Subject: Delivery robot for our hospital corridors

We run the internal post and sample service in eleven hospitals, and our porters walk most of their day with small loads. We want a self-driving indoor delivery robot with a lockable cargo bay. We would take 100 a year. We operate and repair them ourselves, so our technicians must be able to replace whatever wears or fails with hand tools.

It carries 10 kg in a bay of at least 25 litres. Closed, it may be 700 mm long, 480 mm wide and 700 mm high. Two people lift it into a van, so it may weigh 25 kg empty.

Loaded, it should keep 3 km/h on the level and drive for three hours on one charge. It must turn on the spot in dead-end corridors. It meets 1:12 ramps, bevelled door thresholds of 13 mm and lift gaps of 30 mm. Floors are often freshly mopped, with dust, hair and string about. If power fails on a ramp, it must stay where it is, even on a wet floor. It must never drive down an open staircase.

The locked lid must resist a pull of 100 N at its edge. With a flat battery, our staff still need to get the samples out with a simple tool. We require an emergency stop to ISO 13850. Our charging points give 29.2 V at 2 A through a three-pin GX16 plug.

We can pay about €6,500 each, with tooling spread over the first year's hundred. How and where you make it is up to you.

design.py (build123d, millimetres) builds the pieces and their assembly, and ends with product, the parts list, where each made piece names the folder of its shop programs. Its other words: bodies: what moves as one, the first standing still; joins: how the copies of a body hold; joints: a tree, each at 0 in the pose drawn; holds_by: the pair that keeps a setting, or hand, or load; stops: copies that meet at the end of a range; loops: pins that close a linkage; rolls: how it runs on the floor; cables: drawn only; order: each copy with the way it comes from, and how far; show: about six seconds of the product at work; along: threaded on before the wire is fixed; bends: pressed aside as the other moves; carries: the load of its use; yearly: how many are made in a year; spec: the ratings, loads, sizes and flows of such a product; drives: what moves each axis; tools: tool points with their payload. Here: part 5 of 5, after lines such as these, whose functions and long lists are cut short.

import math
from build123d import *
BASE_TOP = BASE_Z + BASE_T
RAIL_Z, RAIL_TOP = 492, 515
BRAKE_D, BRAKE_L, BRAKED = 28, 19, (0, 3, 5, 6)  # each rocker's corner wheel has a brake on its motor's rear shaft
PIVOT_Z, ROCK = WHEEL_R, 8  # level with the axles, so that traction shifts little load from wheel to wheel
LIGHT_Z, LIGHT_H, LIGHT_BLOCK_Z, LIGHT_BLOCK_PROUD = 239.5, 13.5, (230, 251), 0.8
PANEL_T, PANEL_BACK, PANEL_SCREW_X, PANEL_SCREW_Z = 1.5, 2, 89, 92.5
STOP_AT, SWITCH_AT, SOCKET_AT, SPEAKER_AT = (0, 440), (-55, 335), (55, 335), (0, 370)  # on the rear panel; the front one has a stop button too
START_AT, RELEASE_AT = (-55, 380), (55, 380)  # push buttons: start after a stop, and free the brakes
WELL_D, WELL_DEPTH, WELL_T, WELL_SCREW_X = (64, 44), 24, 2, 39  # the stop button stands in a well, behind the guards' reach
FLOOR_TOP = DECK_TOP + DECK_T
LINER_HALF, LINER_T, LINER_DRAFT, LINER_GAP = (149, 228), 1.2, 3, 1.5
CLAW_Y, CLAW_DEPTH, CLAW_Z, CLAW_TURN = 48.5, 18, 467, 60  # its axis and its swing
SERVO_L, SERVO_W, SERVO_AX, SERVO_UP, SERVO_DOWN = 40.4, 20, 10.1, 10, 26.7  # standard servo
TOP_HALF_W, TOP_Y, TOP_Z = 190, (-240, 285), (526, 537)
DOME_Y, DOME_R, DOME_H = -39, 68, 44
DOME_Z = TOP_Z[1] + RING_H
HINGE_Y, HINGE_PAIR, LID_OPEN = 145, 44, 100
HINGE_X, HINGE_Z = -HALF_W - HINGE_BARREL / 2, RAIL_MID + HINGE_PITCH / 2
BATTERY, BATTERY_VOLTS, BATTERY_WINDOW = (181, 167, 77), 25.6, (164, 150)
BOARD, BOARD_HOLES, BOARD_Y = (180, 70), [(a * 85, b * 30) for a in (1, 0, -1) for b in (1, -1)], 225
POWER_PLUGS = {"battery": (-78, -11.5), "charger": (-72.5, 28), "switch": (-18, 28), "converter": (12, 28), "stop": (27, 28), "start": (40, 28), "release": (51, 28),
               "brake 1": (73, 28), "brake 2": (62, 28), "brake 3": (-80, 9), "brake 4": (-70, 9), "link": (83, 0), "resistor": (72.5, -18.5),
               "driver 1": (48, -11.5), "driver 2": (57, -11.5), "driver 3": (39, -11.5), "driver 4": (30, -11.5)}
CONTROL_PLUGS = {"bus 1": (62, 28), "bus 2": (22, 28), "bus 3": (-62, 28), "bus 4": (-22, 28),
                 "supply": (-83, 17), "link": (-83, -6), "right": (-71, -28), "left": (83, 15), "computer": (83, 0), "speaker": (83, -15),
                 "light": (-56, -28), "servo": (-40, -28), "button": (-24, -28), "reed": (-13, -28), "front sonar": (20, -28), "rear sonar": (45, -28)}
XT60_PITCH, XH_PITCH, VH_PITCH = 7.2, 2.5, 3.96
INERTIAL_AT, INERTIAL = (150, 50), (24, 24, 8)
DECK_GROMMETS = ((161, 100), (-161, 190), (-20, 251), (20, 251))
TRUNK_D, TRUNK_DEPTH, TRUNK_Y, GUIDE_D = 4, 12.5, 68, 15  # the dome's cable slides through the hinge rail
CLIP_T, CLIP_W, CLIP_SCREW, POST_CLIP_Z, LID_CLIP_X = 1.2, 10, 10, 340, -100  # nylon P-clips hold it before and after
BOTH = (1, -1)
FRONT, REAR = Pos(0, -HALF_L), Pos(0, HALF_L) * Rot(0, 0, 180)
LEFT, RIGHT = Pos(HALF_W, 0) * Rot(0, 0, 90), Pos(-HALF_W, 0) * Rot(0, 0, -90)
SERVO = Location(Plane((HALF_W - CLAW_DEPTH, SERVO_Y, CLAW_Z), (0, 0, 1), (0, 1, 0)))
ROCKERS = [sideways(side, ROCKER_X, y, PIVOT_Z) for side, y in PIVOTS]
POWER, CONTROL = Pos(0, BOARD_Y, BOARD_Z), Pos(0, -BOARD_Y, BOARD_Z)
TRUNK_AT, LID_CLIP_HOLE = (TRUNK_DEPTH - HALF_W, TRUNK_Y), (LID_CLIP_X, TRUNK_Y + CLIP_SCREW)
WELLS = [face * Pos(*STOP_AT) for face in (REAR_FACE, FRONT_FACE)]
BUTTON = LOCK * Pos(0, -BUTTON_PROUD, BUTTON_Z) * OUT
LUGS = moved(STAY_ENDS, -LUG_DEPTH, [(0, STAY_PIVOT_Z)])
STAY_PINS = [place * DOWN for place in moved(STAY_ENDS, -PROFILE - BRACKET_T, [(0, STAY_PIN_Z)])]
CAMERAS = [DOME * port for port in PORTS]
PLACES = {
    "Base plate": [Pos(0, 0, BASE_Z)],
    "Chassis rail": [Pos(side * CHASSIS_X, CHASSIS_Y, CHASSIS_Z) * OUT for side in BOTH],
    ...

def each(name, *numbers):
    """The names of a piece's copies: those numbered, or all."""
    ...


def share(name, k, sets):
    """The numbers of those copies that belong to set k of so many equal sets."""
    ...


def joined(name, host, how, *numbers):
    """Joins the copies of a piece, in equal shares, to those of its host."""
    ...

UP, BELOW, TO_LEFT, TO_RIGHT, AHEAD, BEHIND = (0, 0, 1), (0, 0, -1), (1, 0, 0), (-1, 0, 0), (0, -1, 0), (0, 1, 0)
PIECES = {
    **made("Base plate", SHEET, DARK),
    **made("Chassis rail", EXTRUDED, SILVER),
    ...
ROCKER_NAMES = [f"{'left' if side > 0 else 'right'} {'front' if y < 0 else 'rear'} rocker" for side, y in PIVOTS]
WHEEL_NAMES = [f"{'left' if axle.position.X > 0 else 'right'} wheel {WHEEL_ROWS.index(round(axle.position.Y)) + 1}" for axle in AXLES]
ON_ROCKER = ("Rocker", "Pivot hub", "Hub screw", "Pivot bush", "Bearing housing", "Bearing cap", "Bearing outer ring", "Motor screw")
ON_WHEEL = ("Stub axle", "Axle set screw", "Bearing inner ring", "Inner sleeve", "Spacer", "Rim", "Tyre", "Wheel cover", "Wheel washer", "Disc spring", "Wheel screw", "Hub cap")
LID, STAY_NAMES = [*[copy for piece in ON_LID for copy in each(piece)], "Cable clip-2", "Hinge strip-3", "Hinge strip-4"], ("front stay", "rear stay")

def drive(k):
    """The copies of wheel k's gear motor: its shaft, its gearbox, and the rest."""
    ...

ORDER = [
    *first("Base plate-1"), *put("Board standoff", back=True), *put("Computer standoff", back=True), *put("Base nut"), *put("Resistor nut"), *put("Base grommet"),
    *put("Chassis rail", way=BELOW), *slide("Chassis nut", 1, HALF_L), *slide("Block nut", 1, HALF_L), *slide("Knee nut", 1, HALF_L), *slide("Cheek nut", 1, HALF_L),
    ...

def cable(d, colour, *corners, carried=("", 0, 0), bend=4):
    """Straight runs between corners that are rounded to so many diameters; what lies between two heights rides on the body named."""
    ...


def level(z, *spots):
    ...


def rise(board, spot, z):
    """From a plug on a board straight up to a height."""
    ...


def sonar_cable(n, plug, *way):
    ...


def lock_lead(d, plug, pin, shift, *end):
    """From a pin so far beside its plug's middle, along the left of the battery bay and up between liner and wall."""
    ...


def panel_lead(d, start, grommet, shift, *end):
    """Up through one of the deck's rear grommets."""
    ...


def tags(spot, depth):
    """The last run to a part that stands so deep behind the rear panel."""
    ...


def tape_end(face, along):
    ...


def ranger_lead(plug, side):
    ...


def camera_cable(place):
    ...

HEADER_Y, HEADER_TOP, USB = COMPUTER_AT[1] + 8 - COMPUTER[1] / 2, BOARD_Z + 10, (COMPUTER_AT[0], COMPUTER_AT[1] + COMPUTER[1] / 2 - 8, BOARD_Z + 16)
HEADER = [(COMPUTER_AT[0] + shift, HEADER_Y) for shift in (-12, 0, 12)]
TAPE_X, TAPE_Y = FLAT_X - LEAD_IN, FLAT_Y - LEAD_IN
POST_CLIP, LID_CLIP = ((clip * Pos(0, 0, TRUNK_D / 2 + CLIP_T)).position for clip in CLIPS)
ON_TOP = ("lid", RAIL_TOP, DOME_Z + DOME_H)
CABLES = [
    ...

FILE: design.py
    cable(2.5, "grey", *rise(CONTROL, CONTROL_PLUGS["computer"], 205), *level(205, (HEADER[2][0], -BOARD_Y), HEADER[2]), (*HEADER[2], HEADER_TOP)),
    cable(2, "grey", *level(BASE_TOP + 4, (INERTIAL_AT[0], INERTIAL_AT[1] - INERTIAL[1] / 2), (INERTIAL_AT[0], 15)), *level(185, (INERTIAL_AT[0], 15), (HEADER[0][0], -10), HEADER[0]), (*HEADER[0], HEADER_TOP)),
    sonar_cable(1, "front sonar"), sonar_cable(2, "rear sonar", (120, 180), (120, -200)),
    ranger_lead("left", 1), ranger_lead("right", -1),
    cable(2.5, "white", *rise(CONTROL, CONTROL_PLUGS["light"], LIGHT_Z), (-TAPE_X, -253, LIGHT_Z), tape_end(FRONT, -TAPE_X)),
    *[cable(2.5, "white", tape_end(end, a * TAPE_X), (x * TAPE_X, y * TAPE_Y, LIGHT_Z), tape_end(flank, b * TAPE_Y))
      for end, a, flank, b, x, y in ((FRONT, 1, LEFT, -1, 1, -1), (REAR, -1, LEFT, 1, 1, 1), (REAR, 1, RIGHT, -1, -1, 1))],
    *[lock_lead(1.2, "servo", k * XH_PITCH, 1.3 * k - 2.8, *[(SERVO * Pos(SERVO_AX + up, 1.4 * k, -SERVO_DOWN - back)).position for up, back in ((-60, 14), (8, 14), (8, -4), (0, -4))])
      for k in (-1.5, -0.5, 0.5, 1.5)],
    *[lock_lead(1.2, "button", k * XH_PITCH / 2, 1.1 + k * 0.65, *[(BUTTON * Pos(4 * k, up, -back)).position for up, back in ((-50, 44), (0, 44), (0, 33))]) for k in BOTH],
    *[lock_lead(1.2, "reed", k * XH_PITCH / 2, 3.7 + k * 0.65, *[(PLACES["Reed switch"][0] * Pos(1.5 * k, 0, up)).position for up in (-50, 0)]) for k in BOTH],
    panel_lead(3, rise(POWER, POWER_PLUGS["stop"], 200), 3, (-1.5, -3), *[(WELLS[0] * Pos(0, up, -WELL_DEPTH - 32)).position for up in (-50, 0)]),
    cable(2.5, "black", *[(WELLS[0] * Pos(0, up, -WELL_DEPTH - 32)).position for up in (1, 22)], *level(STOP_AT[1] + 22, (60, 247), (171, 247)),
          *level(285, (171, 247), (171, -247), (0, -247)), *[(WELLS[1] * Pos(0, up, -WELL_DEPTH - 32)).position for up in (-50, 0)]),  # on to the front stop button
    panel_lead(3.5, rise(POWER, POWER_PLUGS["switch"], 200), 3, (3, 0), *tags(SWITCH_AT, 25)),
    panel_lead(2.5, rise(POWER, POWER_PLUGS["start"], 200), 3, (-1.5, 3), *tags(START_AT, 33)),
    panel_lead(4, rise(POWER, POWER_PLUGS["charger"], 200), 2, (-3, 0), *tags(SOCKET_AT, PANEL_T + 12)),
    panel_lead(2.5, rise(POWER, POWER_PLUGS["release"], 215), 2, (1.5, -3), *tags(RELEASE_AT, 33)),
    panel_lead(2.5, [*rise(CONTROL, CONTROL_PLUGS["speaker"], 251), *level(251, (120, -240), (120, 200), (30, 238))], 2, (1.5, 3), *tags(SPEAKER_AT, PANEL_T + 5.5)),
    cable(TRUNK_D, "black", USB, *level(255, USB[:2], DECK_GROMMETS[1]), (*DECK_GROMMETS[1], 290), POST_CLIP - (0, 0, 20), POST_CLIP + (0, 0, 25),
          *[(*TRUNK_AT, z) for z in (POST_CLIP_Z + 25, RAIL_TOP - 3, TOP_Z[1] - 4.5)], LID_CLIP + (-60, 0, TOP_Z[1] - 4.5 - LID_CLIP.Z), LID_CLIP - (20, 0, 0), LID_CLIP + (25, 0, 0),
          (0, DOME_Y, LID_CLIP.Z), (0, DOME_Y, DOME_Z), carried=ON_TOP, bend=3.1),
    *[camera_cable(place) for place in CAMERAS],
]

product = {
    "name": "Eight-wheeled indoor delivery robot",
    "yearly": 100,
    "pieces": PIECES,
    "bodies": {
        "chassis": ["Base plate-1"],
        **{name: [*[copy for piece in ON_ROCKER for copy in each(piece, *share(piece, k, 4))], *drive(2 * k)[1:], *drive(2 * k + 1)[1:]] for k, name in enumerate(ROCKER_NAMES)},
        **{name: [drive(k)[0], *[copy for piece in ON_WHEEL for copy in each(piece, *share(piece, k, 8))]] for k, name in enumerate(WHEEL_NAMES)},
        "lid": LID,
        **{name: [f"Lid stay-{k + 1}"] for k, name in enumerate(STAY_NAMES)},
        "claw": ["Servo output-1", "Servo horn-1", "Horn screw-1", "Claw-1", "Release pin-1", *each("Claw screw")],
    },
    # Machine screws, set screws and nuts go in with medium thread locker, which no join names
    # At the ABS covers and supports it is a plastic-safe cyanoacrylate grade, since an anaerobic one cracks them
    "joins": [
        *joined("Board standoff", "Base plate", "press"), *joined("Computer standoff", "Base plate", "press"), *joined("Base nut", "Base plate", "press"),
        *joined("Cover standoff", "Dark wall left", "press", *range(1, 9)), *joined("Cover standoff", "Dark wall right", "press", *range(9, 17)),
        *joined("Panel standoff", "Panel bracket", "press"), *joined("Tray nut", "Belly tray", "press"), *joined("Striker nut", "Lid panel", "press"),
        *joined("Top stud", "Top plate", "press"), *joined("Pivot bush", "Pivot hub", "press"), *joined("Block dowel", "Pivot block", "press"),
        *joined("Bearing inner ring", "Stub axle", "press"), *joined("Hub cap", "Rim", "press"), *joined("Floor nut", "Deck", "press"),
        *joined("Lid stud", "Lid panel", "press"), *joined("Stay pivot", "Stay lug", "press"), *joined("Release pin", "Claw", "press"),
        *joined("Tail nut", "Tail plate", "press"), *joined("Resistor nut", "Base plate", "press"), *joined("Swing pin", "Pivot block", "press"), *joined("Wheel cover", "Rim", "glue"),
        *joined("Cover spacer", "Dark wall left", "glue", *range(1, 9)), *joined("Cover spacer", "Dark wall right", "glue", *range(9, 17)),
        *joined("Tyre", "Rim", "glue"), *joined("End LED tape", "End wall", "glue"), *joined("Side LED tape", "Side wall", "glue"), *joined("Side ranger", "Side fitting", "glue"),
        *joined("Inertial unit", "Base plate", "glue"), *joined("Battery pad", "Battery clamp", "glue"), *joined("Name plate", "Front panel", "glue"),
        *joined("Speaker", "Rear panel", "glue"), *joined("Reed switch", "Lock housing", "glue"), *joined("Lid gasket", "Lid panel", "glue"),
        *joined("Cable guide", "Hinge rail", "glue"), *joined("Lid magnet", "Lid panel", "glue"), *joined("Main switch", "Rear panel", "snap"),
        *joined("Hinge strip", "Hinge rail", "glue", 1, 2), *joined("Hinge strip", "Lid panel", "glue", 3, 4), *joined("Handle nut", "Panel bracket", "press"), *joined("Liner", "Cargo floor", "rests"),
    ],
    "joints": [
        # A level floor holds the rockers still; thresholds and ramps move them, over the second half of their swing against the buffers, and at its end against the swing pins.
        *[{"name": name, "type": "hinge", "on": "chassis", "moves": name, "at": list(place.position), "axis": [1, 0, 0], "range": [-ROCK, ROCK], "holds_by": "load"}
          for name, place in zip(ROCKER_NAMES, ROCKERS)],
        *[{"name": name, "type": "hinge", "on": ROCKER_NAMES[k // 2], "moves": name, "at": list(PLACES["Rim"][k].position), "axis": [1, 0, 0]} for k, name in enumerate(WHEEL_NAMES)],
        {"name": "claw", "type": "hinge", "on": "chassis", "moves": "claw", "at": list(SERVO.position), "axis": [0, 1, 0], "range": [0, CLAW_TURN]},
        {"name": "lid", "type": "hinge", "on": "chassis", "moves": "lid", "at": [HINGE_X, 0, HINGE_Z], "axis": [0, -1, 0], "range": [0, LID_OPEN],
         "holds_by": ["Hinge fixed leaf-1", "Hinge moving leaf-1"]},
        *[{"name": name, "type": "hinge", "on": "lid", "moves": name, "at": list(lug.position), "axis": [0, -1, 0]} for name, lug in zip(STAY_NAMES, LUGS)],
    ],
    "loops": [{"between": [name, "chassis"], "type": "slot", "at": list(pin.position), "axis": [0, -1, 0], "along": list(UP)} for name, pin in zip(STAY_NAMES, STAY_PINS)],
    "bends": [[buffer, f"Rocker-{k // 2 + 1}"] for k, buffer in enumerate(each("Buffer"))],
    "stops": [
        *[{"joint": name, "at": end, "between": [f"Rocker-{k + 1}", f"Swing pin-{k + 1}"]} for k, name in enumerate(ROCKER_NAMES) for end in (-ROCK, ROCK)],
        {"joint": "lid", "at": 0, "between": ["Lid gasket-1", "Liner-1"]},
        *[{"joint": "lid", "at": LID_OPEN, "between": [f"Lid stay-{n}", f"Stay pin-{n}"]} for n in (1, 2)],
    ],
    "drives": [
        *[{"joint": name, "by": [drive(k)[1], drive(k)[0]], "rated": 1.5, "peak": 3.5, "speed": 960, "brake": k in BRAKED} for k, name in enumerate(WHEEL_NAMES)],
        # The servo on 5 V; drawing the lid down onto its gasket asks 0.2 N m for a moment.
        {"joint": "claw", "by": ["Servo-1", "Servo output-1"], "rated": 0.28, "peak": 0.83, "speed": 290},
    ],
    "rolls": {"along": list(AHEAD), "wheels": [[name, f"Tyre-{k + 1}"] for k, name in enumerate(WHEEL_NAMES)]},
    "tools": [{"on": "Liner-1", "at": [0, 0, FLOOR_TOP + LINER_T], "payload_kg": 10}],
    "carries": [{"on": ["Liner-1"], "newtons": 100}],
    "cables": CABLES,
    "order": ORDER,
    "show": [
        {"light": True, "seconds": 0.3},
        {"move": {"claw": CLAW_TURN}, "seconds": 0.4},
        {"move": {"roll": 600}, "seconds": 1.7},
        {"move": {"claw": 0}, "seconds": 0.4},
        {"move": {"lid": LID_OPEN}, "seconds": 1.2},
        {"move": {"lid": 0}, "seconds": 1},
        {"move": {"claw": CLAW_TURN}, "seconds": 0.4},
        {"move": {"roll": 0}, "seconds": 1.5},
    ],
    "spec": {"grams": 23600, "volts": BATTERY_VOLTS, "watts": 85, "run_hours": 3},  # grams as drawn, without cables, plugs and the parts on the boards
}
